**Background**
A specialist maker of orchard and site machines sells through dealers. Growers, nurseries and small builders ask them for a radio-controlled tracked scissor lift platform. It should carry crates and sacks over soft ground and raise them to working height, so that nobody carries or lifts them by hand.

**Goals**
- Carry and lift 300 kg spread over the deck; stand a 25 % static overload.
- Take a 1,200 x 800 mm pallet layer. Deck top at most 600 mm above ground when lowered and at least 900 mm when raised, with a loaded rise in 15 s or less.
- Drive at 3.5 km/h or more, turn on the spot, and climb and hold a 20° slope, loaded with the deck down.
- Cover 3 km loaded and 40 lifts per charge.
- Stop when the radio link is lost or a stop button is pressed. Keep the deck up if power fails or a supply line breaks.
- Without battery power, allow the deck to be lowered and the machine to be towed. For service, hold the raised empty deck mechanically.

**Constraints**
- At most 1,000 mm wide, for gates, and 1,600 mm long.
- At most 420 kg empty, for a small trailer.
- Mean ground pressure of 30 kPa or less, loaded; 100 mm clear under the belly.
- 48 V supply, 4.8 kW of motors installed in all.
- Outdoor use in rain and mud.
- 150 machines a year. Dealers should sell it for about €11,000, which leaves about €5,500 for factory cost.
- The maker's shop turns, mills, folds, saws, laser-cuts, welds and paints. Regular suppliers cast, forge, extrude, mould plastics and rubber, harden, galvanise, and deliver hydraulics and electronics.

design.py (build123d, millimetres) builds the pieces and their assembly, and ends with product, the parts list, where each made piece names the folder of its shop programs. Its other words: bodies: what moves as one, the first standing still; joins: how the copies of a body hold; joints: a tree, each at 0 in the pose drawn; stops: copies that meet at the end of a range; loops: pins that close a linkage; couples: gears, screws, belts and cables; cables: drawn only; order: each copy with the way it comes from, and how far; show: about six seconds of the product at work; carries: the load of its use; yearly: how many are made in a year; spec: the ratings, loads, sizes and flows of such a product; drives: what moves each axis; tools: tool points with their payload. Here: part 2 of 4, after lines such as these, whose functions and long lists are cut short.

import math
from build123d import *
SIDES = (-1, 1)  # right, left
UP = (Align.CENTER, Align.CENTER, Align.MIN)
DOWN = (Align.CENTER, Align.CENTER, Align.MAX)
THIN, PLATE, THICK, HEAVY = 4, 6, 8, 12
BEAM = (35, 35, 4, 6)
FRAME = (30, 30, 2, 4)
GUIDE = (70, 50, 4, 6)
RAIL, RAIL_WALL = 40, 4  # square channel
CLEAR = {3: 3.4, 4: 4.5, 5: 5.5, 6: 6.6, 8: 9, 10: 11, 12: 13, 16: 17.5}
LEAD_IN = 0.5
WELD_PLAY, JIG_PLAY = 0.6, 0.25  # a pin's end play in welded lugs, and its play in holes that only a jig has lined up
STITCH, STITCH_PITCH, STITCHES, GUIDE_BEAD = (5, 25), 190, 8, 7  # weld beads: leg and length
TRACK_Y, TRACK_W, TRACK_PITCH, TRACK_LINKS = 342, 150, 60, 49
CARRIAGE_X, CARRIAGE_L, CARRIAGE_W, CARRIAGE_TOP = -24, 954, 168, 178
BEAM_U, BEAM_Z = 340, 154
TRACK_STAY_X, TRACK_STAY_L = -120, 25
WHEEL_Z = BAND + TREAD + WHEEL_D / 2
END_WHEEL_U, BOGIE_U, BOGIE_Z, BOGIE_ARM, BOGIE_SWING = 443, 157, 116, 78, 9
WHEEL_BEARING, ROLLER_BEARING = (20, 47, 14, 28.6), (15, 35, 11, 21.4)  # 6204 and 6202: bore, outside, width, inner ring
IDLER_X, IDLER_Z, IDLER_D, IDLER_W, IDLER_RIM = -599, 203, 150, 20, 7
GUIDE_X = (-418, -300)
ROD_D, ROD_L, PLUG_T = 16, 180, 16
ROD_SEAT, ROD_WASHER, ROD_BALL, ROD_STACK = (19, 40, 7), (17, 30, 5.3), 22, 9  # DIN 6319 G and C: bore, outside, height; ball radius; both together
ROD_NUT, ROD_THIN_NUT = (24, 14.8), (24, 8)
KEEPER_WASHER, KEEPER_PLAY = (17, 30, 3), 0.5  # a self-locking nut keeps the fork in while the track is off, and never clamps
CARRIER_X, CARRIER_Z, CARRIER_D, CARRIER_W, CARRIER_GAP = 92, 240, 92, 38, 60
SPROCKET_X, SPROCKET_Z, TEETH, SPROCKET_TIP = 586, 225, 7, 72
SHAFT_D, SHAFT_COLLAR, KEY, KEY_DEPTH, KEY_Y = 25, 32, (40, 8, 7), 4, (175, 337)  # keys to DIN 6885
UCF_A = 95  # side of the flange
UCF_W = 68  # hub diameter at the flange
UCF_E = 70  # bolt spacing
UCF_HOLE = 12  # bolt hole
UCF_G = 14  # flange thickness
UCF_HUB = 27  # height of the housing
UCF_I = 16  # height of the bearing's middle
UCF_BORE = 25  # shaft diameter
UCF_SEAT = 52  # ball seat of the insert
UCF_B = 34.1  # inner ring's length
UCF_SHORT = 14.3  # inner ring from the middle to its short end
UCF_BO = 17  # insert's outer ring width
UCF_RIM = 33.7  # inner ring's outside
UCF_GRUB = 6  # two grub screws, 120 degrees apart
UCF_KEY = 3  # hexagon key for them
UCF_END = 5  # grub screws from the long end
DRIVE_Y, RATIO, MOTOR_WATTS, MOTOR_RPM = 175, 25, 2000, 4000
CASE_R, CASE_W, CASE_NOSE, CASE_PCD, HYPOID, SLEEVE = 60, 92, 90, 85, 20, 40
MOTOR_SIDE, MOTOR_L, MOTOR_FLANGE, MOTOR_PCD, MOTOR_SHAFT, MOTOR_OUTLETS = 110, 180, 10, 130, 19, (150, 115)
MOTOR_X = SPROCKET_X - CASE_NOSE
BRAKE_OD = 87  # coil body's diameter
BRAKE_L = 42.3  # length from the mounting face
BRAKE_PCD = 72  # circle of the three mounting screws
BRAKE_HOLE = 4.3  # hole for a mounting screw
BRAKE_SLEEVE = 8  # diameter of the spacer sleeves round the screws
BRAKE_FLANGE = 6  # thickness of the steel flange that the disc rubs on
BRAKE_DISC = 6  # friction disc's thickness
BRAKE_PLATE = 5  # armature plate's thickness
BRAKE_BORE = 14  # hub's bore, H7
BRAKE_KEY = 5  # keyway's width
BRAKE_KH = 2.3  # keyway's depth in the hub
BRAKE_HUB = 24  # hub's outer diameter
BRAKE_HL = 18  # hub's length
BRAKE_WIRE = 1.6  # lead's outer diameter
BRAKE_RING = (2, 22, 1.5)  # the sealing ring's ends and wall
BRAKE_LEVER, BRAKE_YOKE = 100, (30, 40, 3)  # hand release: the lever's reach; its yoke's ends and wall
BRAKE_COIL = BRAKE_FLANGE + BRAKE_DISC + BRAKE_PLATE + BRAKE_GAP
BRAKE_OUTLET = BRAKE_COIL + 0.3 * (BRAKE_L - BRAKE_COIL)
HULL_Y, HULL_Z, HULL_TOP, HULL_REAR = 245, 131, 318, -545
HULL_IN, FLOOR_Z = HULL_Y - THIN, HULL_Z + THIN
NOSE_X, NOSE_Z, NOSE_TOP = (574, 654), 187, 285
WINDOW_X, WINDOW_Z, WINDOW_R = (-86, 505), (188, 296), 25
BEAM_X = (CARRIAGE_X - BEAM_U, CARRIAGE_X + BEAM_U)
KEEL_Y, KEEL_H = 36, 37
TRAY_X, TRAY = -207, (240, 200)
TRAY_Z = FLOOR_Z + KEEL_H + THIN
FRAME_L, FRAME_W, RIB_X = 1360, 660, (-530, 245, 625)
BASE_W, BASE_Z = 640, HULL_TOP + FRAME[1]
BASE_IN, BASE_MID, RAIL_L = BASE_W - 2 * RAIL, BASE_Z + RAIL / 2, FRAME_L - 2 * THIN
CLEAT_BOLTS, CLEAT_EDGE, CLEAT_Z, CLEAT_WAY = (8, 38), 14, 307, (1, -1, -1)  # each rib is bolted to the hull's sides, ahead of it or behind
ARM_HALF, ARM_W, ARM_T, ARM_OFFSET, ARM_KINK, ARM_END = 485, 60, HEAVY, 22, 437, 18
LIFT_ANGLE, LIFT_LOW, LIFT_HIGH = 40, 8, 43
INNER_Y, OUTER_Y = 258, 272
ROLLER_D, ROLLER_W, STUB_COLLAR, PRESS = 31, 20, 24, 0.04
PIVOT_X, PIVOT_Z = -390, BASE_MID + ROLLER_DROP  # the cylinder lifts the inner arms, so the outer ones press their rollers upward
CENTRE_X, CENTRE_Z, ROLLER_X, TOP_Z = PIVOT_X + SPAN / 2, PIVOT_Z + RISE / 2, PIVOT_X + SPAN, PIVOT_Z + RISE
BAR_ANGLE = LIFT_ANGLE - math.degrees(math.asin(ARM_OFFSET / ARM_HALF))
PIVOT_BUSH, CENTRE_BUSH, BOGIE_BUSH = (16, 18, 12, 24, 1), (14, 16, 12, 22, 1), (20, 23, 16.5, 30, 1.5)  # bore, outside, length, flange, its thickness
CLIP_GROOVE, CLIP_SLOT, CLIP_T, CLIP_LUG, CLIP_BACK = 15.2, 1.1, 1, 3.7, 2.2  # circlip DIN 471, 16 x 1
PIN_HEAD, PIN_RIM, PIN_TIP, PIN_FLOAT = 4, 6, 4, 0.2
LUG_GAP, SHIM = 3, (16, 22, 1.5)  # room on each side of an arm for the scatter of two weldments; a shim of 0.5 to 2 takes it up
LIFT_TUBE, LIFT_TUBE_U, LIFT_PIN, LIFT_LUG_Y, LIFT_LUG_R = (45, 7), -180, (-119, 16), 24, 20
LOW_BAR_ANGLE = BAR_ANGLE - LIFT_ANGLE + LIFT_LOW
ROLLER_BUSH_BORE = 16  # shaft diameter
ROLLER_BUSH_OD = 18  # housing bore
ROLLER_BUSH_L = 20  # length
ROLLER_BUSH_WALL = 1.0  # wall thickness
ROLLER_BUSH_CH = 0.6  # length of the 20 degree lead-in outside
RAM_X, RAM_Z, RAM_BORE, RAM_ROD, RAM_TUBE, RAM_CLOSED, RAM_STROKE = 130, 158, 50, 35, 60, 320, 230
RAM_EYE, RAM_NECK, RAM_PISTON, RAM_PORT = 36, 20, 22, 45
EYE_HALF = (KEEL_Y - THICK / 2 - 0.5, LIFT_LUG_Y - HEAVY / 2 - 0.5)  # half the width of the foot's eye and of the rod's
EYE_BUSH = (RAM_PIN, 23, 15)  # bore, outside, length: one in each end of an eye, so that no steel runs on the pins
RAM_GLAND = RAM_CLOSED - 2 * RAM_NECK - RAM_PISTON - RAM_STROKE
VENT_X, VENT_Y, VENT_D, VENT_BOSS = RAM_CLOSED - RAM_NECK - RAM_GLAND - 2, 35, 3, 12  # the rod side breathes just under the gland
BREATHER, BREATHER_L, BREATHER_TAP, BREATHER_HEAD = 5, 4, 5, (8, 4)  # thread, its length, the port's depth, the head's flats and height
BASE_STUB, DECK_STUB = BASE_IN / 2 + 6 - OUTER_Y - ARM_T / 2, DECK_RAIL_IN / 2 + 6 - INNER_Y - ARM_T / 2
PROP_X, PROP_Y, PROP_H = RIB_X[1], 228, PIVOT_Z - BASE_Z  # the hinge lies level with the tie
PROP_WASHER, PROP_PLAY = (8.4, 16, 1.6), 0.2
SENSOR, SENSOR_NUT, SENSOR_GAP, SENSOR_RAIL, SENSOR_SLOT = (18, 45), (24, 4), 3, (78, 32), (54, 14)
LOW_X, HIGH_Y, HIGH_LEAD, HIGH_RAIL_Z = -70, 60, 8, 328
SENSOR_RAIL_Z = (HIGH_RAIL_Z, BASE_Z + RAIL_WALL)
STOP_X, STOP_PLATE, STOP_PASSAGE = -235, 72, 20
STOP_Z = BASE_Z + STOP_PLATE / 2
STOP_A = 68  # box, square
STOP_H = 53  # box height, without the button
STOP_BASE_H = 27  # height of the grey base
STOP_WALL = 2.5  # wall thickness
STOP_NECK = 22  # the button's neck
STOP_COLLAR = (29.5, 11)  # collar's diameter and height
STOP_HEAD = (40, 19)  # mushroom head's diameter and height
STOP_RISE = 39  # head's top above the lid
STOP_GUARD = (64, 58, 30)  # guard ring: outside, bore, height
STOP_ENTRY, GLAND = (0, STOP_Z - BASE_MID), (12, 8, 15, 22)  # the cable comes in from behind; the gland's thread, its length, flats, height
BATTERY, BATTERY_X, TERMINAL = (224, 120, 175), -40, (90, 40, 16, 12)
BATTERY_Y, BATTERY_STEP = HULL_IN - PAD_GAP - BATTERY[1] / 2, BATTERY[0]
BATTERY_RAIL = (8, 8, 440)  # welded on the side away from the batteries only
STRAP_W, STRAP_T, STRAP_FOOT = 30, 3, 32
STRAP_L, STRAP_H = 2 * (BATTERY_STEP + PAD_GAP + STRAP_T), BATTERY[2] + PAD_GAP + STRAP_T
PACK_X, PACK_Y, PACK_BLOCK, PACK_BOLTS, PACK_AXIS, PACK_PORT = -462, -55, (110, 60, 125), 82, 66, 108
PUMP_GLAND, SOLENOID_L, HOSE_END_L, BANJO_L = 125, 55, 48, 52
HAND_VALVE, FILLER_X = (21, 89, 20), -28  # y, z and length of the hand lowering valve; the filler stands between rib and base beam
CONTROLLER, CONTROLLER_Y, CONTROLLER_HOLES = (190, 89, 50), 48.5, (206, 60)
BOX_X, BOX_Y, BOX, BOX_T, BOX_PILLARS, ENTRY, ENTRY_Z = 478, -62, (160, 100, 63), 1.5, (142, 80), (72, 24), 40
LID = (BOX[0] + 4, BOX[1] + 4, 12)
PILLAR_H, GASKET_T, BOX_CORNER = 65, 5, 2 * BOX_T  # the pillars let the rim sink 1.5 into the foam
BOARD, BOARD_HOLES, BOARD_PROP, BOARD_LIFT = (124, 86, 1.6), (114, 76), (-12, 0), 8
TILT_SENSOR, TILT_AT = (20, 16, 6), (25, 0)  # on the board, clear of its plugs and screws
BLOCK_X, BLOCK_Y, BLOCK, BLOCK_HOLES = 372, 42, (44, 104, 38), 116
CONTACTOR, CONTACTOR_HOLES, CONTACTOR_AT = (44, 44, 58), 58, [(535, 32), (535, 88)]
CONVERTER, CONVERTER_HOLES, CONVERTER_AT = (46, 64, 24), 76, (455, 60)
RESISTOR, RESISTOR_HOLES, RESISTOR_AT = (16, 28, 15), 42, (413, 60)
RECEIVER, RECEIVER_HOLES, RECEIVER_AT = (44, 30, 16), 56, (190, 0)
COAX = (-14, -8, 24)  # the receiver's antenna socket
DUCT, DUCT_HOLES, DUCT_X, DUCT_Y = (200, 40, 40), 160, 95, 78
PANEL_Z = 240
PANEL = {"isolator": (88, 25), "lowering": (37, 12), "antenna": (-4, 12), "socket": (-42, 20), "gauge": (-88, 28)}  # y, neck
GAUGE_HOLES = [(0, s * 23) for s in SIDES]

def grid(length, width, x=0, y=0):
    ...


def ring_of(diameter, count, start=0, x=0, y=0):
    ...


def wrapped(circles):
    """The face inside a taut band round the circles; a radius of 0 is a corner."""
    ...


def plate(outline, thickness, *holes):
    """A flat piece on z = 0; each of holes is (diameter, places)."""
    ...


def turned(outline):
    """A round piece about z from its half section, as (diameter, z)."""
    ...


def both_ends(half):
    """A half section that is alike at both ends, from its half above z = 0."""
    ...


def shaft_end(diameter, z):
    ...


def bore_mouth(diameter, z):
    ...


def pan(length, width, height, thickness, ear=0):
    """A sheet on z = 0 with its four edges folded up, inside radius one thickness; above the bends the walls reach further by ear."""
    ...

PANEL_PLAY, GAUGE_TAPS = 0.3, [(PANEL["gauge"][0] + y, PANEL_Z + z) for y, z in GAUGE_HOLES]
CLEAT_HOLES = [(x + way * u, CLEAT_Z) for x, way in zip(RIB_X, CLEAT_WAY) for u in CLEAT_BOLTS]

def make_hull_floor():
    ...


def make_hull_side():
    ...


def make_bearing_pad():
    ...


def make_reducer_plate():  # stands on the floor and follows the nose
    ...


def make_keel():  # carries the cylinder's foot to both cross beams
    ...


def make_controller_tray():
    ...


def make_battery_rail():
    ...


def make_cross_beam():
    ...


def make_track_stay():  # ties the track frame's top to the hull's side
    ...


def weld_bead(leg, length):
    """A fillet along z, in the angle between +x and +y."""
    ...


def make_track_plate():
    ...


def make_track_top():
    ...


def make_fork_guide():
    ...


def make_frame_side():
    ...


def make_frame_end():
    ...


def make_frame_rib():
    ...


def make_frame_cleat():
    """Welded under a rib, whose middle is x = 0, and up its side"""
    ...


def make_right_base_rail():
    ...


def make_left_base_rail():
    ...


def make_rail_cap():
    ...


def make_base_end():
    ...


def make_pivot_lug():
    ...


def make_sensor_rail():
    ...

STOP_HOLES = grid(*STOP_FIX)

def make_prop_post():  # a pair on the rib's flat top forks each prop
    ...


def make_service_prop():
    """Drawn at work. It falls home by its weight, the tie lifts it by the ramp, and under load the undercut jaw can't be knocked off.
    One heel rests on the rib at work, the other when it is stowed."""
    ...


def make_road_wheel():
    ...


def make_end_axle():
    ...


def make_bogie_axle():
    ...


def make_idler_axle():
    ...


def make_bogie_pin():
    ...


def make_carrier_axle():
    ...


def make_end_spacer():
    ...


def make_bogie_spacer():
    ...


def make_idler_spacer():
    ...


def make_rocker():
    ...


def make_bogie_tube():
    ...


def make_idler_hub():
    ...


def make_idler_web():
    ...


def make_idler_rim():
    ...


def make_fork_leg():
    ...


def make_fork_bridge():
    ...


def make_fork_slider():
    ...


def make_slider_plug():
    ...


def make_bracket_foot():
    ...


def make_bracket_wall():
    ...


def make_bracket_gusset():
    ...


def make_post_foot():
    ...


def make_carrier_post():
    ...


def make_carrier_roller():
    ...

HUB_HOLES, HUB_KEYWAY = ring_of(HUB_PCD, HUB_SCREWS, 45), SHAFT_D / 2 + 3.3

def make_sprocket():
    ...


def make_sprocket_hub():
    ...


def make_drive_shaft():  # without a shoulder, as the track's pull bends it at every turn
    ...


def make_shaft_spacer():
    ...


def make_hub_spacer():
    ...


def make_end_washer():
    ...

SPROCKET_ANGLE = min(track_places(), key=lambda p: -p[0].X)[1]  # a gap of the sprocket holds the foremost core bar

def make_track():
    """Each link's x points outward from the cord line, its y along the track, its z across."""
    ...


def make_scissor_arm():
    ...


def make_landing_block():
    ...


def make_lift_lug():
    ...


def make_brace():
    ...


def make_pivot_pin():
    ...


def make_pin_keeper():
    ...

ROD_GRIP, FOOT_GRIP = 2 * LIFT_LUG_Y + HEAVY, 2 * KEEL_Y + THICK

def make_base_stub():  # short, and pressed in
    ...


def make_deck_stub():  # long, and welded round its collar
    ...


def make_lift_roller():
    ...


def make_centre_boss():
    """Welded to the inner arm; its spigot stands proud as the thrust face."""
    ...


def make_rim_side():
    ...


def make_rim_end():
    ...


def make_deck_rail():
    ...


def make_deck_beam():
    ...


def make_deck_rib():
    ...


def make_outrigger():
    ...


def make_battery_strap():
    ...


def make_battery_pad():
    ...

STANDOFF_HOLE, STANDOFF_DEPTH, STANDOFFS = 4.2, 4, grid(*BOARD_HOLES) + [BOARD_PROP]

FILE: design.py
def make_control_box():
    with BuildPart() as box:
        add(pan(*BOX, BOX_T))
        with GridLocations(*BOX_PILLARS, 2, 2):
            Cylinder(CLEAR[4] / 2, BOX_T, align=UP, mode=Mode.SUBTRACT)
        with Locations(*STANDOFFS):
            Cylinder(STANDOFF_HOLE / 2, BOX_T, align=UP, mode=Mode.SUBTRACT)
        with BuildSketch(Plane.YZ.offset(-BOX[0] / 2)):
            with Locations((0, ENTRY_Z)):
                RectangleRounded(*ENTRY, 4)
        extrude(amount=BOX_T, mode=Mode.SUBTRACT)
    return box.part


def make_box_corner():  # welded in between two walls, it shuts the corner
    with BuildPart() as bar:
        Box(BOX_CORNER, BOX_CORNER, BOX[2], align=UP)
    return bar.part


def make_box_lid():
    with BuildPart() as lid:
        add(pan(*LID, BOX_T))
        with GridLocations(*BOX_PILLARS, 2, 2):
            Cylinder(CLEAR[4] / 2, BOX_T, align=UP, mode=Mode.SUBTRACT)
    return lid.part


def make_lid_gasket():
    return plate(RectangleRounded(BOX[0], BOX[1], 3), GASKET_T, (10, grid(*BOX_PILLARS)))


def make_control_board():
    return plate(Rectangle(*BOARD[:2]), BOARD[2], (3.2, STANDOFFS))


# Bought units. Bearings, brake, batteries and fasteners have catalogue sizes; the cylinder is built to order.


def along(diameter, start, end):
    """A round bar between two points."""
    way = Vector(end) - Vector(start)
    return Solid.make_cylinder(diameter / 2, way.length, Plane(start, z_dir=way))


def unit(*solids, less=()):
    with BuildPart() as piece:
        for solid in solids:
            add(solid)
        for solid in less:
            add(solid, mode=Mode.SUBTRACT)
    return piece.part


def block(x, y, z):
    """A box between two values on each axis."""
    return Solid.make_box(x[1] - x[0], y[1] - y[0], z[1] - z[0], Plane((x[0], y[0], z[0])))


CASE_HOLES, MOTOR_HOLES, BRAKE_HOLES = ring_of(CASE_PCD, 4, 45), ring_of(MOTOR_PCD, 4, 45), ring_of(BRAKE_PCD, 3, 60)


def make_reducer_case():
    """The output lies along y through the origin, the motor toward -x."""
    half = CASE_W / 2 - 1
    with BuildPart() as case:
        with BuildSketch(Plane.XZ):
            add(wrapped([(0, 0, CASE_R), (MOTOR_FLANGE - CASE_NOSE, HYPOID + 32, 0), (MOTOR_FLANGE - CASE_NOSE, HYPOID - 32, 0)]))
        extrude(amount=half - 6, both=True)
        add(along(CASE_PCD + 20, (0, -half - 1, 0), (0, half + 1, 0)))
        with BuildSketch(Plane.YZ.offset(-CASE_NOSE)):
            with Locations((0, HYPOID)):
                RectangleRounded(MOTOR_SIDE, MOTOR_SIDE, 8)
        extrude(amount=MOTOR_FLANGE)
    rooms = [along(100, (0, -27, 0), (0, 27, 0)), along(SLEEVE + 0.1, (0, -CASE_W, 0), (0, CASE_W, 0)), along(35.1, (-CASE_NOSE, 0, HYPOID), (-30, 0, HYPOID))]
    taps = [along(8, (x, s * CASE_W / 2, z), (x, s * (CASE_W / 2 - 16), z)) for x, z in CASE_HOLES for s in SIDES]
    taps += [along(8, (-CASE_NOSE, y, HYPOID + z), (MOTOR_FLANGE + 1 - CASE_NOSE, y, HYPOID + z)) for y, z in MOTOR_HOLES]
    return unit(case.part, less=rooms + taps)


def make_reducer_output():
    """Hollow shaft with the crown wheel, about z; the keyway at +x."""
    half = CASE_W / 2
    solids = along(SLEEVE, (0, 0, -half), (0, 0, half)), along(96, (0, 0, 13), (0, 0, 26.9)), along(52, (0, 0, -26.9), (0, 0, -20))
    return unit(*solids, less=[along(SHAFT_D, (0, 0, -half), (0, 0, half)), block((0, HUB_KEYWAY), (-KEY[1] / 2, KEY[1] / 2), (-half, half))])


def make_reducer_input():
    """Hollow pinion shaft along x, from the motor's flange."""
    solids = along(35, (1, 0, 0), (42, 0, 0)), along(24, (42, 0, 0), (66, 0, 0))
    return unit(*solids, less=[along(MOTOR_SHAFT, (0, 0, 0), (38, 0, 0)), block((0, 38), (-3, 3), (0, 12.3))])


def make_motor_stator():
    """Housing and winding; the flange lies on x = 0, the cables leave toward +y."""
    with BuildPart() as motor:
        with BuildSketch(Plane.YZ):
            RectangleRounded(MOTOR_SIDE, MOTOR_SIDE, 8)
        extrude(amount=-MOTOR_FLANGE)
        with BuildSketch(Plane.YZ):
            Rectangle(MOTOR_SIDE - 4, MOTOR_SIDE - 4)
            Circle(MOTOR_PCD / 2 - 9, mode=Mode.INTERSECT)
        extrude(amount=-MOTOR_L)
    glands = [along(d, (-x, 0, 0), (-x, MOTOR_SIDE / 2 + 10, 0)) for x, d in zip(MOTOR_OUTLETS, (22, 14))]
    rooms = [along(61, (-30, 0, 0), (30 - MOTOR_L, 0, 0)), along(20.1, (0, 0, 0), (-MOTOR_L, 0, 0))]
    holes = [along(CLEAR[8], (0, y, z), (-MOTOR_FLANGE, y, z)) for y, z in MOTOR_HOLES] + [along(4, (-MOTOR_L, y, z), (12 - MOTOR_L, y, z)) for y, z in BRAKE_HOLES]
    return unit(motor.part, *glands, less=rooms + holes)


def make_motor_rotor():
    """Magnet rotor on its shaft, keyed at both ends."""
    tail = -MOTOR_L - BRAKE_FLANGE - BRAKE_HL - 2
    shaft = along(MOTOR_SHAFT, (0, 0, 0), (36, 0, 0)), along(20, (1, 0, 0), (-MOTOR_L, 0, 0)), along(BRAKE_BORE, (-MOTOR_L, 0, 0), (tail, 0, 0))
    return unit(*shaft, along(60, (-30.1, 0, 0), (30.1 - MOTOR_L, 0, 0)), block((6, 34), (-3, 3), (0, 12)), block((tail + 3, tail + 1 + BRAKE_HL), (-9, 0), (-BRAKE_KEY / 2, BRAKE_KEY / 2)))


def brake_helper(d, low, high):
    """Upright round bars where the three screws pass."""
    with BuildPart() as bars:
        with Locations(*[(BRAKE_PCD / 2 * math.cos(math.radians(a)), BRAKE_PCD / 2 * math.sin(math.radians(a)), (low + high) / 2) for a in (90, 210, 330)]):
            Cylinder(d / 2, high - low)
    return bars.part


def make_brake_body():
    with BuildPart() as body:
        with Locations((0, 0, (BRAKE_COIL + BRAKE_L) / 2)):
            Cylinder(BRAKE_OD / 2, BRAKE_L - BRAKE_COIL)
        chamfer(body.edges().group_by(Axis.Z)[-1], 0.01 * BRAKE_OD)
        add(brake_helper(BRAKE_SLEEVE, 0, BRAKE_COIL + 1))
        Cylinder(BRAKE_OD / 2, BRAKE_FLANGE, align=UP)
        Cylinder(BRAKE_HUB / 2 + 0.5, BRAKE_L, align=UP, mode=Mode.SUBTRACT)
        add(brake_helper(BRAKE_HOLE, 0, BRAKE_L), mode=Mode.SUBTRACT)
        with Locations((0, -BRAKE_OD / 2, BRAKE_OUTLET)):
            Box(2 * BRAKE_WIRE + 1, 6, BRAKE_WIRE + 1, mode=Mode.SUBTRACT)  # where the leads come out
    return body.part


def make_brake_plate():
    low = BRAKE_FLANGE + BRAKE_DISC
    with BuildPart() as plate:
        with Locations((0, 0, low + BRAKE_PLATE / 2)):
            Cylinder(BRAKE_OD / 2 - 0.5, BRAKE_PLATE)
            Cylinder(BRAKE_HUB / 2 + 0.5, BRAKE_PLATE, mode=Mode.SUBTRACT)
        add(brake_helper(BRAKE_SLEEVE + 0.4, low, low + BRAKE_PLATE), mode=Mode.SUBTRACT)  # it slides on the sleeves
    return plate.part


def make_brake_rotor():
    with BuildPart() as rotor:
        with Locations((0, 0, BRAKE_FLANGE + BRAKE_DISC / 2)):
            Cylinder((BRAKE_PCD - BRAKE_SLEEVE) / 2 - 1, BRAKE_DISC)
        with Locations((0, 0, BRAKE_FLANGE + BRAKE_HL / 2)):
            Cylinder(BRAKE_HUB / 2, BRAKE_HL)
            Cylinder(BRAKE_BORE / 2, BRAKE_HL, mode=Mode.SUBTRACT)
            Box(BRAKE_KEY, BRAKE_BORE / 2 + BRAKE_KH, BRAKE_HL, align=(Align.CENTER, Align.MIN, Align.CENTER), mode=Mode.SUBTRACT)
    return rotor.part


def make_brake_leads():
    with BuildPart() as leads:  # the first 15 mm of about 300
        with Locations(*[Location((x, -BRAKE_OD / 2 - 6, BRAKE_OUTLET), (90, 0, 0)) for x in (-0.55 * BRAKE_WIRE, 0.55 * BRAKE_WIRE)]):
            Cylinder(BRAKE_WIRE / 2, 17.5)
    return leads.part


def make_brake_ring():  # stretched over flange and coil body, it shuts in disc, armature and air gap
    low, high, wall = BRAKE_RING
    return sleeve(BRAKE_OD, BRAKE_OD + 2 * wall, low, high)


def make_brake_cap():  # shuts the bore
    bore = BRAKE_HUB + 1
    return turned([(0, BRAKE_L - 6), (bore, BRAKE_L - 6), (bore, BRAKE_L), (bore + 7, BRAKE_L), (bore + 7, BRAKE_L + 2), (0, BRAKE_L + 2)])


def make_brake_lever():
    """Points to +y. Pulled over, it draws the armature off and latches, so that the dead machine can be towed; drawn at rest"""
    low, high, wall = BRAKE_YOKE
    inside, middle = BRAKE_OD / 2 + 1, (low + high) / 2
    yoke = unit(sleeve(2 * inside, 2 * (inside + wall), low, high), less=[block((-BRAKE_OD, BRAKE_OD), (-BRAKE_OD, -6), (low, high))])
    pivots = [along(6, (s * BRAKE_OD / 2, 0, middle), (s * (inside + wall + 1), 0, middle)) for s in SIDES]
    return unit(yoke, *pivots, along(8, (0, inside + 1, middle), (0, BRAKE_LEVER, middle)), along(14, (0, BRAKE_LEVER - 25, middle), (0, BRAKE_LEVER, middle)))


def make_ucf_housing():
    with BuildPart() as housing:
        with BuildSketch():
            RectangleRounded(UCF_A, UCF_A, (UCF_A - UCF_E) / 2)
        extrude(amount=UCF_G)
        fillet(housing.edges().group_by(Axis.Z)[-1], 1.5)
        with Locations((0, 0, UCF_G)):
            Cone(UCF_W / 2 - 0.5, 0.46 * UCF_W, UCF_HUB - UCF_G, align=(Align.CENTER, Align.CENTER, Align.MIN))
        with Locations(Pos(0, 0, (UCF_G + UCF_HUB) / 2 + 1) * Rot(0, 0, -90) * Rot(0, 90, 0)):  # the grease nipple
            Cylinder(3.5, UCF_W / 2 + 4, align=(Align.CENTER, Align.CENTER, Align.MIN))
            Cylinder(2.2, UCF_W / 2 + 8, align=(Align.CENTER, Align.CENTER, Align.MIN))
        with Locations((0, 0, UCF_I)):
            Sphere(UCF_SEAT / 2 + 0.05, mode=Mode.SUBTRACT)  # the insert swivels in this seat
        with Locations((0, 0, UCF_I / 2)):
            Box(UCF_SEAT + 0.1, UCF_BO + 0.6, UCF_I, mode=Mode.SUBTRACT)  # the insert goes in here, turned on edge
        Cylinder(0.42 * UCF_A, 0.7 * UCF_G, mode=Mode.SUBTRACT)  # the back is hollow
        with GridLocations(UCF_E, UCF_E, 2, 2):
            Cylinder(UCF_HOLE / 2, 3 * UCF_G, mode=Mode.SUBTRACT)
    return housing.part


def make_ucf_outer_ring():
    with BuildPart() as ring:
        Sphere(UCF_SEAT / 2)
        Cylinder(UCF_SEAT, UCF_BO, mode=Mode.INTERSECT)
        Cylinder(UCF_RIM / 2 + 0.05, UCF_BO, mode=Mode.SUBTRACT)
        with Locations((0, 0, -UCF_BO / 2), (0, 0, UCF_BO / 2)):
            Cylinder(0.2 * UCF_RIM + 0.3 * UCF_SEAT, 2.4, mode=Mode.SUBTRACT)  # the seals lie a little deep
    return Pos(0, 0, UCF_I) * ring.part


def make_ucf_inner_ring():
    with BuildPart() as ring:
        Cylinder(UCF_RIM / 2, UCF_B, align=(Align.CENTER, Align.CENTER, Align.MIN))
        chamfer(ring.edges().filter_by(GeomType.CIRCLE), 0.6)
        Cylinder(UCF_BORE / 2, 3 * UCF_B, mode=Mode.SUBTRACT)
        for turn in (-100, 20):
            side = Pos(0, 0, UCF_B - UCF_END) * Rot(0, 0, turn) * Pos(UCF_RIM / 2, 0, 0) * Rot(0, 90, 0)
            with Locations(side):
                Cylinder(UCF_GRUB / 2, 1.6, mode=Mode.SUBTRACT)  # a grub screw, just under the surface
            with BuildSketch(Plane(side)):
                RegularPolygon(UCF_KEY / math.sqrt(3), 6)
            extrude(amount=-3, mode=Mode.SUBTRACT)
    return Pos(0, 0, UCF_I - UCF_SHORT) * ring.part


def make_roller_bush():
    lead = ROLLER_BUSH_CH * math.tan(math.radians(20))
    with BuildPart() as bush:
        Cylinder(ROLLER_BUSH_OD / 2, ROLLER_BUSH_L, align=(Align.CENTER, Align.CENTER, Align.MIN))
        chamfer(bush.edges().filter_by(GeomType.CIRCLE), ROLLER_BUSH_CH, lead, reference=bush.faces().filter_by(GeomType.CYLINDER)[0])
        Cylinder(ROLLER_BUSH_BORE / 2, 3 * ROLLER_BUSH_L, mode=Mode.SUBTRACT)
        chamfer(bush.edges().filter_by(GeomType.CIRCLE).filter_by(lambda e: abs(e.radius - ROLLER_BUSH_BORE / 2) < 0.01), 0.2 * ROLLER_BUSH_WALL)
        with Locations((0, -ROLLER_BUSH_OD / 2, 0)):
            Box(0.1 + 0.008 * ROLLER_BUSH_OD, ROLLER_BUSH_OD, 3 * ROLLER_BUSH_L, mode=Mode.SUBTRACT)  # the joint
    return bush.part


def sleeve(bore, outside, low, high):
    return turned([(bore, low), (outside, low), (outside, high), (bore, high)])


def inner_ring(bearing):
    bore, _, width, land = bearing
    return turned([(land, 0), (land, width), *bore_mouth(bore, width), (bore, LEAD_IN), (bore + 2 * LEAD_IN, 0)])


def outer_ring(bearing):
    """With its seals, which lie 0.3 deep."""
    bore, outside, width, land = bearing
    rim = outside - (land - bore)
    return turned([(outside - 2 * LEAD_IN, 0), (outside, LEAD_IN), *shaft_end(outside, width), (rim, width), (rim, width - 0.3), (land + 0.1, width - 0.3), (land + 0.1, 0.3), (rim, 0.3), (rim, 0)])


def flanged_bush(bore, outside, length, flange, thickness):
    return turned([(bore, thickness - length), (outside - 0.6, thickness - length), (outside, thickness - length + 0.8), (outside, 0), (flange, 0), (flange, thickness), (bore, thickness)])


def make_tension_seat():
    bore, outside, height = ROD_SEAT
    mouth = ROD_WASHER[1] - 1
    return turned([(bore, 0), (outside, 0), (outside, height), (mouth, height), (bore, height - (mouth - bore) / 2 * math.tan(math.radians(30)))])


def make_tension_washer():
    """As it lies in its seat, whose back is z = 0."""
    bore, outside, height = ROD_WASHER
    with BuildPart() as washer:
        add(sleeve(bore, outside, 0, ROD_STACK))
        with Locations((0, 0, ROD_STACK - height + math.sqrt(ROD_BALL**2 - (bore / 2) ** 2))):
            Sphere(ROD_BALL, mode=Mode.INTERSECT)
    return washer.part


def make_key():
    return plate(SlotOverall(KEY[0], KEY[1]), KEY[2])


def make_circlip():
    with BuildSketch() as ring:
        with Locations((0, 0.2 * CLIP_BACK)):
            Circle(CLIP_GROOVE / 2 + 0.8 * CLIP_BACK)
        Rectangle(3 * CLIP_LUG, CLIP_GROOVE / 2 + CLIP_LUG, align=(Align.CENTER, Align.MAX))
        Circle(CLIP_GROOVE / 2 + CLIP_LUG, mode=Mode.INTERSECT)
        Circle(CLIP_GROOVE / 2, mode=Mode.SUBTRACT)
        Rectangle(0.9 * CLIP_LUG, CLIP_GROOVE, align=(Align.CENTER, Align.MAX), mode=Mode.SUBTRACT)
    return plate(ring.sketch, CLIP_T)


def hexagon(flats, height):
    return plate(RegularPolygon(flats / 2, 6, major_radius=False), height)


def shank(diameter, length):
    return turned([(0, 0), (0, -length), (diameter - 1.2, -length), (diameter, 0.6 - length), (diameter, 0)])


FLANGE_HEAD = {8: (13, 8.1, 18, 1.2), 10: (15, 9.2, 22.3, 1.5), 12: (16, 11.5, 26.6, 1.8)}  # DIN 6921: flats, height, flange, its edge
SOCKET_HEAD = {3: (5.5, 2.5), 4: (7, 3), 5: (8.5, 4), 8: (13, 6)}  # ISO 4762: head, key


def flange_head(thread):
    flats, height, flange, edge = FLANGE_HEAD[thread]
    return unit(hexagon(flats, height), turned([(0, 0), (flange, 0), (flange, edge), (flats, edge + 0.22 * (flange - flats)), (0, edge + 0.22 * (flange - flats))]))


def flange_bolt(thread, length):
    return unit(flange_head(thread), shank(thread, length))


def nut(solid, thread):
    return unit(solid, less=[along(thread, (0, 0, 0), (0, 0, 2 * thread))])


def socket_screw(thread, length):
    head, key = SOCKET_HEAD[thread]
    return unit(along(head, (0, 0, 0), (0, 0, thread)), shank(thread, length), less=[Pos(0, 0, 0.45 * thread) * hexagon(key, thread)])


def button_screw(length):  # ISO 7380, M8
    return unit(turned([(0, 0), (14, 0), (14, 0.7), (12.7, 1.8), (9.8, 3.4), (6, 4.4), (0, 4.4)]), shank(8, length), less=[Pos(0, 0, 1.6) * hexagon(5, 3)])


def make_cylinder_barrel():
    """The foot's pin lies along y through the origin, the rod points to +x, the port to -y, the vent to +y."""
    mouth, half = RAM_CLOSED - RAM_NECK, EYE_HALF[0]
    solids = along(RAM_TUBE, (14, 0, 0), (mouth, 0, 0)), along(RAM_EYE, (0, -half, 0), (0, half, 0)), along(22, (RAM_PORT, 0, 0), (RAM_PORT, -40, 0))
    rooms = along(RAM_BORE, (RAM_NECK, 0, 0), (mouth - RAM_GLAND, 0, 0)), along(RAM_ROD + 0.1, (RAM_NECK, 0, 0), (mouth, 0, 0)), along(EYE_BUSH[1], (0, -half, 0), (0, half, 0))
    port = along(13.2, (RAM_PORT, -40, 0), (RAM_PORT, -28, 0)), along(6, (RAM_PORT, -28, 0), (RAM_PORT, -27, 0)), along(4, (RAM_PORT, -27, 0), (RAM_NECK + 0.5, -22, 0))
    boss = along(VENT_BOSS, (VENT_X, 0, 0), (VENT_X, VENT_Y, 0))
    vent = along(BREATHER, (VENT_X, VENT_Y, 0), (VENT_X, VENT_Y - BREATHER_TAP, 0)), along(VENT_D, (VENT_X, 0, 0), (VENT_X, VENT_Y, 0))
    return unit(*solids, boss, less=rooms + port + vent)


def make_breather():  # its porous disc is left out of the passage
    return unit(hexagon(*BREATHER_HEAD), shank(BREATHER, BREATHER_L), less=[along(VENT_D, (0, 0, -BREATHER_L), (0, 0, BREATHER_HEAD[1]))])


def make_cylinder_rod():
    """Drawn closed."""
    half = EYE_HALF[1]
    rod = along(RAM_ROD, (RAM_NECK, 0, 0), (RAM_CLOSED, 0, 0))
    solids = along(RAM_BORE - 0.1, (RAM_NECK, 0, 0), (RAM_NECK + RAM_PISTON, 0, 0)), along(RAM_EYE, (RAM_CLOSED, -half, 0), (RAM_CLOSED, half, 0))
    return unit(rod, *solids, less=[along(EYE_BUSH[1], (RAM_CLOSED, -half, 0), (RAM_CLOSED, half, 0))])


def make_eye_bush():
    bore, outside, length = EYE_BUSH
    return turned(both_ends(shaft_end(outside, length / 2) + bore_mouth(bore, length / 2)))


def make_burst_valve():
    """G1/4 banjo with the hose's crimped end, toward -x."""
    solids = hexagon(22, 28), along(13.2, (0, 0, 0), (0, 0, -11)), along(18, (0, 0, 15), (-BANJO_L, 0, 15))
    return unit(*solids, less=[along(6, (0, 0, -11), (0, 0, 18)), along(6, (0, 0, 15), (-BANJO_L, 0, 15))])


def make_hose_end():
    return unit(hexagon(19, 16), along(13.2, (0, 0, 0), (0, 0, -11)), along(18, (0, 0, 0), (0, 0, HOSE_END_L)), less=[along(6, (0, 0, -11), (0, 0, HOSE_END_L))])


PUMP_HOLES, TANK_HOLES = ring_of(95, 4, 45, 0, PACK_AXIS), grid(94, 100, 0, PACK_AXIS)
PACK_TAPS = [((x, s * PACK_BLOCK[1] / 2, z), (x, s * (PACK_BLOCK[1] / 2 - 12), z)) for s, holes in zip(SIDES, (PUMP_HOLES, TANK_HOLES)) for x, z in holes]
TANK_D, TANK_L, TANK_WALL, TANK_SEAT, PACK_FLANGE = 124, 255, 2, 16, 12


def make_pump_block():
    """Gear pump, check and relief valves, the lowering solenoid and the hand valve beside it; it stands on z = 0."""
    length, width, height = PACK_BLOCK
    solids = block((-length / 2, length / 2), (-width / 2, width / 2), (0, height)), along(36, (0, 0, PACK_AXIS), (length / 2 + SOLENOID_L, 0, PACK_AXIS))
    pump = [along(d, (0, width / 2, PACK_AXIS), (0, width / 2 + out, PACK_AXIS)) for d, out in ((TANK_D - 2 * TANK_WALL, TANK_SEAT), (56, 70))]
    taps = [along(10, (s * PACK_BOLTS / 2, 0, 0), (s * PACK_BOLTS / 2, 0, 20)) for s in SIDES] + [along(5, *tap) for tap in PACK_TAPS]
    y, z, out = HAND_VALVE
    return unit(*solids, *pump, along(12, (0, y, z), (length / 2 + out, y, z)), less=[*taps, along(13.2, (length / 2, 0, PACK_PORT), (length / 2 - 13, 0, PACK_PORT))])


def make_pump_motor():
    face = -PACK_BLOCK[1] / 2
    solids = along(104, (0, face, PACK_AXIS), (0, face - PACK_FLANGE, PACK_AXIS)), along(84, (0, face, PACK_AXIS), (0, face - 148, PACK_AXIS)), along(22, (0, face - PUMP_GLAND, PACK_AXIS), (PACK_BLOCK[0] / 2, face - PUMP_GLAND, PACK_AXIS))
    return unit(*solids, less=[along(CLEAR[5], (x, face, z), (x, face - PACK_FLANGE, z)) for x, z in PUMP_HOLES])


def make_oil_tank():
    face, end = PACK_BLOCK[1] / 2, PACK_BLOCK[1] / 2 + TANK_L
    solids = along(TANK_D, (0, face, PACK_AXIS), (0, end, PACK_AXIS)), along(28, (FILLER_X, end - 40, PACK_AXIS), (FILLER_X, end - 40, PACK_AXIS + 68))
    flange = block((-PACK_BLOCK[0] / 2, PACK_BLOCK[0] / 2), (face, face + PACK_FLANGE), (PACK_AXIS - 58, PACK_AXIS + 58))
    holes = [along(CLEAR[5], (x, face, z), (x, face + PACK_FLANGE, z)) for x, z in TANK_HOLES]
    return unit(*solids, flange, less=[along(TANK_D - 2 * TANK_WALL, (0, face, PACK_AXIS), (0, end - TANK_WALL, PACK_AXIS)), *holes])


def make_battery():
    """Plus is at +x."""
    with BuildPart() as battery:
        with BuildSketch():
            RectangleRounded(*BATTERY[:2], 5)
        extrude(amount=BATTERY[2])
        with Locations(*[(s * TERMINAL[0], TERMINAL[1], BATTERY[2]) for s in SIDES]):
            Cylinder(TERMINAL[2] / 2, TERMINAL[3], align=UP)
    return battery.part


def make_terminal_boot():
    """Grips a terminal with its bolted lug; the cable leaves toward +x."""
    _, _, diameter, height = TERMINAL
    return unit(along(diameter + 6, (0, 0, 0), (0, 0, height + 3)), less=[along(diameter - 0.4, (0, 0, 0), (0, 0, height)), along(8.4, (0, 0, height / 2), (diameter, 0, height / 2))])


EAR = 4


def eared(size, holes, *extras):
    """A potted module on a foot plate with M4 holes."""
    length, width = (max(size[k], 2 * max(abs(h[k]) for h in holes) + 12) for k in (0, 1))
    return unit(plate(RectangleRounded(length, width, 3), EAR, (CLEAR[4], holes)), plate(RectangleRounded(*size[:2], 3), size[2]), *extras)


OUTLETS = grid(44, 25, 0, 24.5)  # y, z of a controller's four leads


def make_motor_controller():
    length, width, height = CONTROLLER
    leads = [along(16, (0, y, z), (length / 2 + 3, y, z)) for y, z in OUTLETS]
    return unit(eared(CONTROLLER, grid(*CONTROLLER_HOLES), *leads), less=[block((-length / 2, length / 2), (10 * k - 2.5, 10 * k + 2.5), (height - 4, height)) for k in range(-3, 4)])


STUD, STUD_H, CONTACT_Y = 10, 14, 12
BLOCK_STUDS = [(a * 13, 20 * k) for a in SIDES for k in range(-2, 3)]


def studs(places, z):
    return [along(STUD, (x, y, z), (x, y, z + STUD_H)) for x, y in places]


def make_fuse_block():
    return eared(BLOCK, [(0, s * BLOCK_HOLES / 2) for s in SIDES], *studs(BLOCK_STUDS, BLOCK[2]))


def make_contactor():
    return eared(CONTACTOR, [(s * CONTACTOR_HOLES / 2, 0) for s in SIDES], *studs([(0, s * CONTACT_Y) for s in SIDES], CONTACTOR[2]))


def make_converter():
    return eared(CONVERTER, [(0, s * CONVERTER_HOLES / 2) for s in SIDES])


def make_precharge_resistor():
    return eared(RESISTOR, [(0, s * RESISTOR_HOLES / 2) for s in SIDES])


def make_receiver():
    return eared(RECEIVER, [(s * RECEIVER_HOLES / 2, 0) for s in SIDES], along(8, (*COAX[:2], 0), COAX))


def make_cable_duct():
    length, width, height = DUCT
    rooms = block((-length / 2, length / 2), (2 - width / 2, width / 2 - 2), (EAR, height - 2)), block((-length / 2, length / 2), (7 - width / 2, width / 2 - 7), (EAR, height))
    slots = [block((20 * k - 4, 20 * k + 4), (-width, width), (10, height)) for k in range(-4, 5)]
    return unit(plate(Rectangle(length, width), height, (CLEAR[4], [(s * DUCT_HOLES / 2, 0) for s in SIDES])), less=[*rooms, *slots])


def make_limit_switch():
    """Its face lies on z = 0."""
    return shank(*SENSOR)


def make_stop_box():
    with BuildPart() as box:
        with BuildSketch():
            RectangleRounded(STOP_A, STOP_A, 5)
        extrude(amount=STOP_BASE_H)
        offset(amount=-STOP_WALL, openings=box.faces().sort_by(Axis.Z)[-1])
        with BuildSketch():
            with Locations(*STOP_HOLES):
                Circle(CLEAR[4] / 2)
            with Locations(STOP_ENTRY):
                Circle((GLAND[0] + PANEL_PLAY) / 2)
        extrude(amount=STOP_WALL, mode=Mode.SUBTRACT)
    return box.part


def make_stop_lid():
    outside, bore, height = STOP_GUARD
    with BuildPart() as lid:
        with BuildSketch(Plane.XY.offset(STOP_BASE_H)):
            RectangleRounded(STOP_A, STOP_A, 5)
        extrude(amount=STOP_H - STOP_BASE_H)
        offset(amount=-STOP_WALL, openings=lid.faces().sort_by(Axis.Z)[0])
        add(sleeve(bore, outside, STOP_H, STOP_H + height))
        with Locations((0, 0, STOP_H + height)):  # gaps for the fingers that turn the head
            Box(STOP_A, 0.8 * STOP_HEAD[0], 0.85 * height, align=DOWN, mode=Mode.SUBTRACT)
        with Locations((0, 0, STOP_H)):
            Cylinder((STOP_NECK + PANEL_PLAY) / 2, STOP_WALL, align=DOWN, mode=Mode.SUBTRACT)
            with GridLocations(STOP_A - 13, STOP_A - 13, 2, 2):  # sunk lid screws
                Cylinder(3, 1.5, align=DOWN, mode=Mode.SUBTRACT)
    return lid.part


def make_stop_collar():  # with its fixing ring under the lid
    (collar, height), inside = STOP_COLLAR, STOP_H - STOP_WALL
    return turned([(0, STOP_H - 10), (collar, STOP_H - 10), (collar, inside), (STOP_NECK, inside), (STOP_NECK, STOP_H), (collar, STOP_H), (collar, STOP_H + height), (0, STOP_H + height)])


def make_stop_button():
    (diameter, height), top = STOP_HEAD, STOP_H + STOP_RISE
    with BuildPart() as head:
        with Locations((0, 0, top)):
            Cylinder(diameter / 2, height, align=DOWN)
            fillet(head.edges().group_by(Axis.Z)[-1], height / 2)
            Cylinder(9, STOP_RISE - STOP_COLLAR[1], align=DOWN)
    return head.part


def make_stop_gland():
    size, length, flats, height = GLAND
    dome = turned([(0, 0), (flats - 1, 0), (flats - 1, height - 4), (size - 2, height), (0, height)])
    return unit(hexagon(flats, 16), dome, shank(size, length), less=[along(5.2, (0, 0, -length), (0, 0, height))])

def panel_part(name, depth, *front):
    """A device whose threaded neck goes through the front plate, below z = 0."""
    return unit(along(PANEL[name][1], (0, 0, 0), (0, 0, -depth)), *front)


PANEL_DEPTH = 36


def make_isolator():
    return panel_part("isolator", PANEL_DEPTH, along(48, (0, 0, 0), (0, 0, 12)), block((-22, 22), (-6, 6), (0, 26)))


def make_lowering_knob():
    return panel_part("lowering", PANEL_DEPTH, turned([(0, 0), (20, 0), (20, 3), (10, 3), (10, 14), (28, 17), (28, 22), (24, 24), (0, 24)]))


def make_antenna():
    return panel_part("antenna", PANEL_DEPTH, turned([(0, 0), (28, 0), (26, 15), (20, 20), (0, 20)]))


def make_charge_socket():
    return panel_part("socket", PANEL_DEPTH, along(27, (0, 0, 0), (0, 0, 3)), along(21, (0, 0, 0), (0, 0, 12)))


def make_battery_gauge():
    return panel_part("gauge", PANEL_DEPTH, along(34, (0, 0, 0), (0, 0, 5)), plate(SlotOverall(58, 36, rotation=90), EAR, (CLEAR[4], GAUGE_HOLES)))


def panel_nut(name):
    return nut(hexagon(PANEL[name][1] + 7, 6), PANEL[name][1])


ENTRY_HOLES = [(11 * k - 27.5, ENTRY_Z + 5.5 * s) for s in SIDES for k in range(6)]


def make_cable_entry():
    """Snaps into the box's wall, whose outside is z = 0. Its inserts grip each lead; their holes are drawn wide"""
    solids = [Pos(0, 0, z) * plate(RectangleRounded(ENTRY[0] + lip, ENTRY[1] + lip, 4 + lip / 2), thick) for z, thick, lip in ((0, 3, 6), (-BOX_T, BOX_T, 0), (-BOX_T - 2, 2, 1.2))]
    return unit(*solids, less=[along(5.2, (y, z - ENTRY_Z, 3), (y, z - ENTRY_Z, -4)) for y, z in ENTRY_HOLES])


def make_board_standoff():  # blind, so that no water rises through it; its head is sunk in the sheet and not drawn
    return turned([(0, 0), (STANDOFF_HOLE, 0), (STANDOFF_HOLE, BOARD_LIFT), (3, BOARD_LIFT), (3, BOARD_LIFT - STANDOFF_DEPTH), (0, BOARD_LIFT - STANDOFF_DEPTH)])


def make_tilt_sensor():
    return plate(Rectangle(*TILT_SENSOR[:2]), TILT_SENSOR[2])


def make_lid_pillar():
    return unit(hexagon(7, PILLAR_H), shank(4, 6), less=[along(4, (0, 0, PILLAR_H), (0, 0, PILLAR_H - 12))])


# Places


def across(x, y, z, side):
    """At y from the middle on that side, with z pointing outward."""
    return Pos(x, side * y, z) * Rot(-90 * side, 0, 0)


def upright(x, y, z, thickness):
    """For a plate that stands lengthwise, with its middle at y."""
    return Pos(x, y + thickness / 2, z) * Rot(90, 0, 0)


def lengthwise(x, y, z):
    return Location(Plane((x, y, z), x_dir=(0, 1, 0), z_dir=(1, 0, 0)))


def crosswise(x, y, z):
    return Location(Plane((x, y, z), x_dir=(-1, 0, 0), z_dir=(0, 1, 0)))


def rail_at(y, z):
    """For a channel with its back at y on the right; its -x flange lies on top."""
    return lengthwise(0, -y, z) * Rot(0, 0, -90)


def ends(middles, half):
    """Both ends of each axle, with z pointing away from its middle."""
    return [middle * Rot(turn, 0, 0) * Pos(0, 0, half) for middle in middles for turn in (0, 180)]


def on_tracks(places):
    """The same places on the right and the left track; they are given about the track's middle."""
    return [Pos(0, s * TRACK_Y, 0) * place for s in SIDES for place in places]


HALF_TURN, UNDER = [Rot(0, 0, 0), Rot(0, 0, 180)], Rot(180, 0, 0)
BOGIE_X = [CARRIAGE_X + s * BOGIE_U for s in SIDES]
WHEEL_X = [CARRIAGE_X + s * END_WHEEL_U for s in SIDES], [x + s * BOGIE_ARM for x in BOGIE_X for s in SIDES]
END_WHEELS, BOGIE_WHEELS = (on_tracks([upright(x, 0, WHEEL_Z, 0) for x in row]) for row in WHEEL_X)
WHEELS = END_WHEELS + BOGIE_WHEELS
BOGIES = on_tracks([upright(x, 0, BOGIE_Z, 0) for x in BOGIE_X])
IDLERS = on_tracks([upright(IDLER_X, 0, IDLER_Z, 0)])
CARRIERS = on_tracks([upright(CARRIER_X, 0, CARRIER_Z, 0)])
ROLLERS = ends(CARRIERS, (CARRIER_GAP + CARRIER_W) / 2)
SHAFTS = [across(SPROCKET_X, 0, SPROCKET_Z, s) * Rot(0, 0, -s * SPROCKET_ANGLE) for s in SIDES]
REDUCERS = [Pos(SPROCKET_X, s * DRIVE_Y, SPROCKET_Z) for s in SIDES]
MOTORS = [Pos(MOTOR_X, s * DRIVE_Y, SPROCKET_Z + HYPOID) * Rot(90 + 90 * s, 0, 0) for s in SIDES]
BRAKES = [place * Location(Plane((-MOTOR_L, 0, 0), x_dir=(0, 0, -1), z_dir=(-1, 0, 0))) for place in MOTORS]
INNER = Pos(CENTRE_X, 0, CENTRE_Z) * Rot(0, -BAR_ANGLE, 0)  # x along the inner arms, z across them
OUTER = Pos(CENTRE_X, 0, CENTRE_Z) * Rot(0, 0, 180) * Rot(0, -BAR_ANGLE, 0)
PIVOTS = [across(PIVOT_X, y, z, s) for y, z in ((INNER_Y, PIVOT_Z), (OUTER_Y, TOP_Z)) for s in SIDES]
STUBS = [across(ROLLER_X, y + ARM_T / 2, z, s) for y, z in ((OUTER_Y, PIVOT_Z), (INNER_Y, TOP_Z)) for s in SIDES]
LIFT_ROLLERS = [place * Pos(0, 0, collar + PIN_FLOAT + ROLLER_W / 2) for place, collar in zip(STUBS, (BASE_STUB, BASE_STUB, DECK_STUB, DECK_STUB))]
CENTRE = upright(CENTRE_X, 0, CENTRE_Z, 0)
RIB_Z = HULL_TOP + FRAME[1] / 2
LANDED = OUTER * Rot(0, 2 * LOW_BAR_ANGLE, 0)  # where the lowered inner arms lie, as the outer ones see them
BRAKE_LEVERS = [Location(Plane(place.position, x_dir=(0, -1, 0), z_dir=(-1, 0, 0))) for place in BRAKES]
CLEATS = [Pos(x, s * (HULL_Y + THICK / 2), 0) * HALF_TURN[way < 0] * upright(0, 0, 0, THICK) for s in SIDES for x, way in zip(RIB_X, CLEAT_WAY)]
PROPS = [across(PROP_X, PROP_Y, PIVOT_Z, s) for s in SIDES]
SENSOR_RAILS = [Pos(RIB_X[1] + FRAME[0] / 2, HIGH_Y, SENSOR_RAIL_Z[0]), Pos(LOW_X, BASE_W / 2 - RAIL_WALL, SENSOR_RAIL_Z[1]) * Rot(0, 0, -90)]
STOP = across(STOP_X, BASE_W / 2 + PLATE, STOP_Z, 1)
STOP_GLAND = STOP * Pos(*STOP_ENTRY, 0) * UNDER
STITCH_X = [(k - (STITCHES - 1) / 2) * STITCH_PITCH for k in range(STITCHES)]
STITCH_ROWS = [
    [lengthwise(x, BASE_W / 2, BASE_Z) for x in STITCH_X],
    [lengthwise(x, FRAME_W / 2 - FRAME[0], BASE_Z) * HALF_TURN[1] for x in STITCH_X[1:-1]],  # under the rail, so that the rollers don't pry it off the outer row
]


def rod_pin_at(angle):
    """Where the cylinder's upper pin lies with the scissor at that angle."""
    pin = Pos(PIVOT_X, 0, PIVOT_Z) * Rot(0, LIFT_ANGLE - angle, 0) * Pos(-PIVOT_X, 0, -PIVOT_Z) * INNER * Pos(LIFT_PIN[0], 0, LIFT_PIN[1])
    return pin.position


RAM_FOOT, RAM_HEAD = Vector(RAM_X, 0, RAM_Z), rod_pin_at(LIFT_ANGLE)
RAM_WAY, RAM_LENGTH = (RAM_HEAD - RAM_FOOT).normalized(), (RAM_HEAD - RAM_FOOT).length
RAM_RANGE = [round(length - RAM_LENGTH, 2) for length in ((rod_pin_at(angle) - RAM_FOOT).length for angle in (LIFT_LOW, LIFT_HIGH))]  # from the landing blocks to the upper switch, 4 short of each end of the stroke
RAM = Pos(RAM_FOOT) * Rot(0, -math.degrees(math.atan2(RAM_WAY.Z, RAM_WAY.X)), 0)
RAM_PIN_ENDS = [upright(at.X, -grip / 2 - WELD_PLAY, at.Z, 0) for at, grip in ((RAM_FOOT, FOOT_GRIP), (RAM_HEAD, ROD_GRIP))]
EYE_BUSHES = [place for at, half in zip((RAM_FOOT, RAM_HEAD), EYE_HALF) for place in ends([upright(at.X, 0, at.Z, 0)], half - EYE_BUSH[2] / 2)]
PORT = RAM_FOOT + RAM_WAY * RAM_PORT
PACK = Pos(PACK_X, PACK_Y, FLOOR_Z)
CONTROL_BOX = Pos(BOX_X, BOX_Y, FLOOR_Z)


def terminal(side, end, place):
    """The foot of a terminal of the rear or front battery on that side, at its rear or front."""
    return Vector(BATTERY_X + end * BATTERY_STEP / 2 + place * TERMINAL[0], side * (BATTERY_Y - TERMINAL[1]), FLOOR_Z + BATTERY[2])


def pads(side, end):
    """On the hull's side, under the strap and on the strap's leg, each with z toward its battery."""
    x, y = BATTERY_X + end * BATTERY_STEP / 2, side * BATTERY_Y
    leg = Plane((BATTERY_X + end * (STRAP_L / 2 - STRAP_T), y, FLOOR_Z + BATTERY[2] / 2), x_dir=(0, 0, 1), z_dir=(-end, 0, 0))
    return across(x, HULL_IN, (FLOOR_Z + WINDOW_Z[0]) / 2, side) * UNDER, Pos(x, y, FLOOR_Z + STRAP_H - STRAP_T) * UNDER, Location(leg)


BOOTS = [Pos(terminal(s, end, place)) * Rot(0, 0, -90 * s if place == end else 90 + 90 * end) for s in SIDES for end in SIDES for place in SIDES]
PANEL_AT = {name: lengthwise(NOSE_X[1], y, PANEL_Z) for name, (y, _) in PANEL.items()}


def on_rods(x):
    return on_tracks([lengthwise(x, 0, IDLER_Z)])


if __name__ == "__main__":
    hull_side, bearing_pad, reducer_plate, keel, battery_rail, cross_beam = make_hull_side(), make_bearing_pad(), make_reducer_plate(), make_keel(), make_battery_rail(), make_cross_beam()
    track_plate, track_top, fork_guide, track = make_track_plate(), make_track_top(), make_fork_guide(), make_track()
    frame_side, frame_end, frame_rib, rail_cap, base_end, pivot_lug, service_prop = make_frame_side(), make_frame_end(), make_frame_rib(), make_rail_cap(), make_base_end(), make_pivot_lug(), make_service_prop()
    road_wheel, end_axle, bogie_axle, end_spacer, bogie_spacer = make_road_wheel(), make_end_axle(), make_bogie_axle(), make_end_spacer(), make_bogie_spacer()
    rocker, bogie_tube, bogie_pin, bogie_bush = make_rocker(), make_bogie_tube(), make_bogie_pin(), flanged_bush(*BOGIE_BUSH)
    idler_hub, idler_web, idler_rim, idler_axle, idler_spacer = make_idler_hub(), make_idler_web(), make_idler_rim(), make_idler_axle(), make_idler_spacer()
    fork_leg, fork_bridge, fork_slider, slider_plug = make_fork_leg(), make_fork_bridge(), make_fork_slider(), make_slider_plug()
    bracket_foot, bracket_wall, bracket_gusset = make_bracket_foot(), make_bracket_wall(), make_bracket_gusset()
    post_foot, carrier_post, carrier_axle, carrier_roller = make_post_foot(), make_carrier_post(), make_carrier_axle(), make_carrier_roller()
    wheel_inner, wheel_outer, roller_inner, roller_outer = inner_ring(WHEEL_BEARING), outer_ring(WHEEL_BEARING), inner_ring(ROLLER_BEARING), outer_ring(ROLLER_BEARING)
    sprocket, sprocket_hub, drive_shaft, shaft_spacer, hub_spacer, end_washer, key = make_sprocket(), make_sprocket_hub(), make_drive_shaft(), make_shaft_spacer(), make_hub_spacer(), make_end_washer(), make_key()
    bearing_housing, bearing_outer, bearing_inner = make_ucf_housing(), make_ucf_outer_ring(), make_ucf_inner_ring()
    reducer_case, reducer_output, reducer_input, motor_stator, motor_rotor = make_reducer_case(), make_reducer_output(), make_reducer_input(), make_motor_stator(), make_motor_rotor()
    brake_body, brake_plate, brake_disc, brake_leads = make_brake_body(), make_brake_plate(), make_brake_rotor(), make_brake_leads()
    brake_ring, brake_cap, brake_lever, tension_seat, tension_washer = make_brake_ring(), make_brake_cap(), make_brake_lever(), make_tension_seat(), make_tension_washer()
    track_stay, frame_cleat, sensor_rail, landing_block = make_track_stay(), make_frame_cleat(), make_sensor_rail(), make_landing_block()
    stitch, guide_bead, switch_nut = weld_bead(*STITCH), weld_bead(GUIDE_BEAD, GUIDE_X[1] - GUIDE_X[0]), nut(hexagon(*SENSOR_NUT), SENSOR[0])
    keeper_washer, keeper_nut, pin_keeper = sleeve(*KEEPER_WASHER[:2], 0, KEEPER_WASHER[2]), nut(unit(hexagon(*ROD_NUT), along(22, (0, 0, 0), (0, 0, 19.6))), ROD_D), make_pin_keeper()
    scissor_arm, lift_lug, brace, pivot_pin, base_stub, deck_stub = make_scissor_arm(), make_lift_lug(), make_brace(), make_pivot_pin(), make_base_stub(), make_deck_stub()
    lift_roller, centre_boss, pivot_bush, centre_bush, roller_bush = make_lift_roller(), make_centre_boss(), flanged_bush(*PIVOT_BUSH), flanged_bush(*CENTRE_BUSH), make_roller_bush()
    rim_side, rim_end, deck_rail, deck_beam, deck_rib, outrigger = make_rim_side(), make_rim_end(), make_deck_rail(), make_deck_beam(), make_deck_rib(), make_outrigger()
    battery, battery_strap, battery_pad, controller, contactor, limit_switch = make_battery(), make_battery_strap(), make_battery_pad(), make_motor_controller(), make_contactor(), make_limit_switch()
    axle_bolt, bolt_10x30, bolt_10x20, bolt_8x20, bolt_8x16, flange_nut = flange_bolt(12, 30), flange_bolt(10, 30), flange_bolt(10, 20), flange_bolt(8, 20), flange_bolt(8, 16), nut(flange_head(8), 8)
    screw_8x40, screw_8x25, screw_8x20, screw_5x20, screw_4x50, screw_4x8, screw_3x5 = (socket_screw(*size) for size in ((8, 40), (8, 25), (8, 20), (5, 20), (4, 50), (4, 8), (3, 5)))
    button, wide_washer, small_washer, prop_washer, pivot_washer = button_screw(16), sleeve(8.4, 24, 0, 2), sleeve(8.4, 20, 0, 1.5), sleeve(*PROP_WASHER[:2], 0, PROP_WASHER[2]), sleeve(*SHIM[:2], 0, SHIM[2])
    tension_rod, rod_nut, jam_nut, circlip = shank(ROD_D, ROD_L), nut(hexagon(*ROD_NUT), ROD_D), nut(hexagon(*ROD_THIN_NUT), ROD_D), make_circlip()
    set_bolt, pin_screw, prop_nut = unit(hexagon(13, 5.3), shank(8, 12)), unit(hexagon(13, 5.3), shank(8, 16)), nut(unit(hexagon(13, 6.8), along(12, (0, 0, 0), (0, 0, 9.2))), 8)
    cable_duct, lid_pillar, standoff, box_corner, terminal_boot, prop_post = make_cable_duct(), make_lid_pillar(), make_board_standoff(), make_box_corner(), make_terminal_boot(), make_prop_post()
    eye_bush = make_eye_bush()

    assembly = Compound(children=[
        Pos() * make_hull_floor(),  # Hull floor-1
        *[upright(0, s * (HULL_Y - THIN / 2), 0, THIN) * hull_side for s in SIDES],  # Hull side
        *[upright(SPROCKET_X, s * (HULL_IN - HEAVY / 2), SPROCKET_Z, HEAVY) * bearing_pad for s in SIDES],  # Bearing pad
        *[upright(0, s * (DRIVE_Y - CASE_W / 2 - PLATE / 2), 0, PLATE) * reducer_plate for s in SIDES],  # Reducer plate
        *[crosswise(x, 0, BEAM_Z) * cross_beam for x in BEAM_X],  # Cross beam
        *[upright(0, s * KEEL_Y, 0, THICK) * keel for s in SIDES],  # Keel
        Pos(TRAY_X, 0, TRAY_Z - THIN) * make_controller_tray(),  # Controller tray-1
        *[lengthwise(BATTERY_X, s * (BATTERY_Y - BATTERY[1] / 2 - BATTERY_RAIL[0] / 2), FLOOR_Z + BATTERY_RAIL[1] / 2) * battery_rail for s in SIDES],  # Battery rail
        *[upright(CARRIAGE_X, s * (TRACK_Y + out * (CARRIAGE_W - PLATE) / 2), 0, PLATE) * track_plate for s in SIDES for out in SIDES],  # Track plate
        *[place * track_top for place in on_tracks([Pos(CARRIAGE_X, 0, CARRIAGE_TOP - THIN)])],  # Track top
        *[place * fork_guide for place in on_tracks([lengthwise(sum(GUIDE_X) / 2, 0, IDLER_Z)])],  # Fork guide
        *[place * guide_bead for place in on_tracks([Pos(sum(GUIDE_X) / 2, 0, 0) * turn * lengthwise(0, GUIDE[0] / 2, CARRIAGE_TOP) for turn in HALF_TURN[::-1]])],  # Guide bead
        *[crosswise(TRACK_STAY_X, s * (HULL_Y + TRACK_STAY_L / 2), CARRIAGE_TOP + BEAM[1] / 2) * track_stay for s in SIDES],  # Track stay
        *[turn * lengthwise(0, (FRAME_W - FRAME[0]) / 2, RIB_Z) * frame_side for turn in HALF_TURN[::-1]],  # Frame side
        *[turn * crosswise((FRAME[0] - FRAME_L) / 2, 0, RIB_Z) * frame_end for turn in HALF_TURN],  # Frame end
        *[crosswise(x, 0, RIB_Z) * frame_rib for x in RIB_X],  # Frame rib
        *[place * frame_cleat for place in CLEATS],  # Frame cleat
        *[across(x, HULL_IN, z, s) * UNDER * bolt_8x16 for s in SIDES for x, z in CLEAT_HOLES],  # Cleat bolt
        *[place * sensor_rail for place in SENSOR_RAILS],  # Sensor rail
        rail_at(BASE_W / 2, BASE_MID) * make_right_base_rail(),  # Right base rail-1
        HALF_TURN[1] * rail_at(BASE_W / 2, BASE_MID) * make_left_base_rail(),  # Left base rail-1
        *[turn * lengthwise(RAIL_L / 2, s * (BASE_W - RAIL) / 2, BASE_MID) * rail_cap for turn in HALF_TURN[::-1] for s in SIDES],  # Rail cap
        *[turn * place * stitch for row in STITCH_ROWS for turn in HALF_TURN[::-1] for place in row],  # Stitch bead
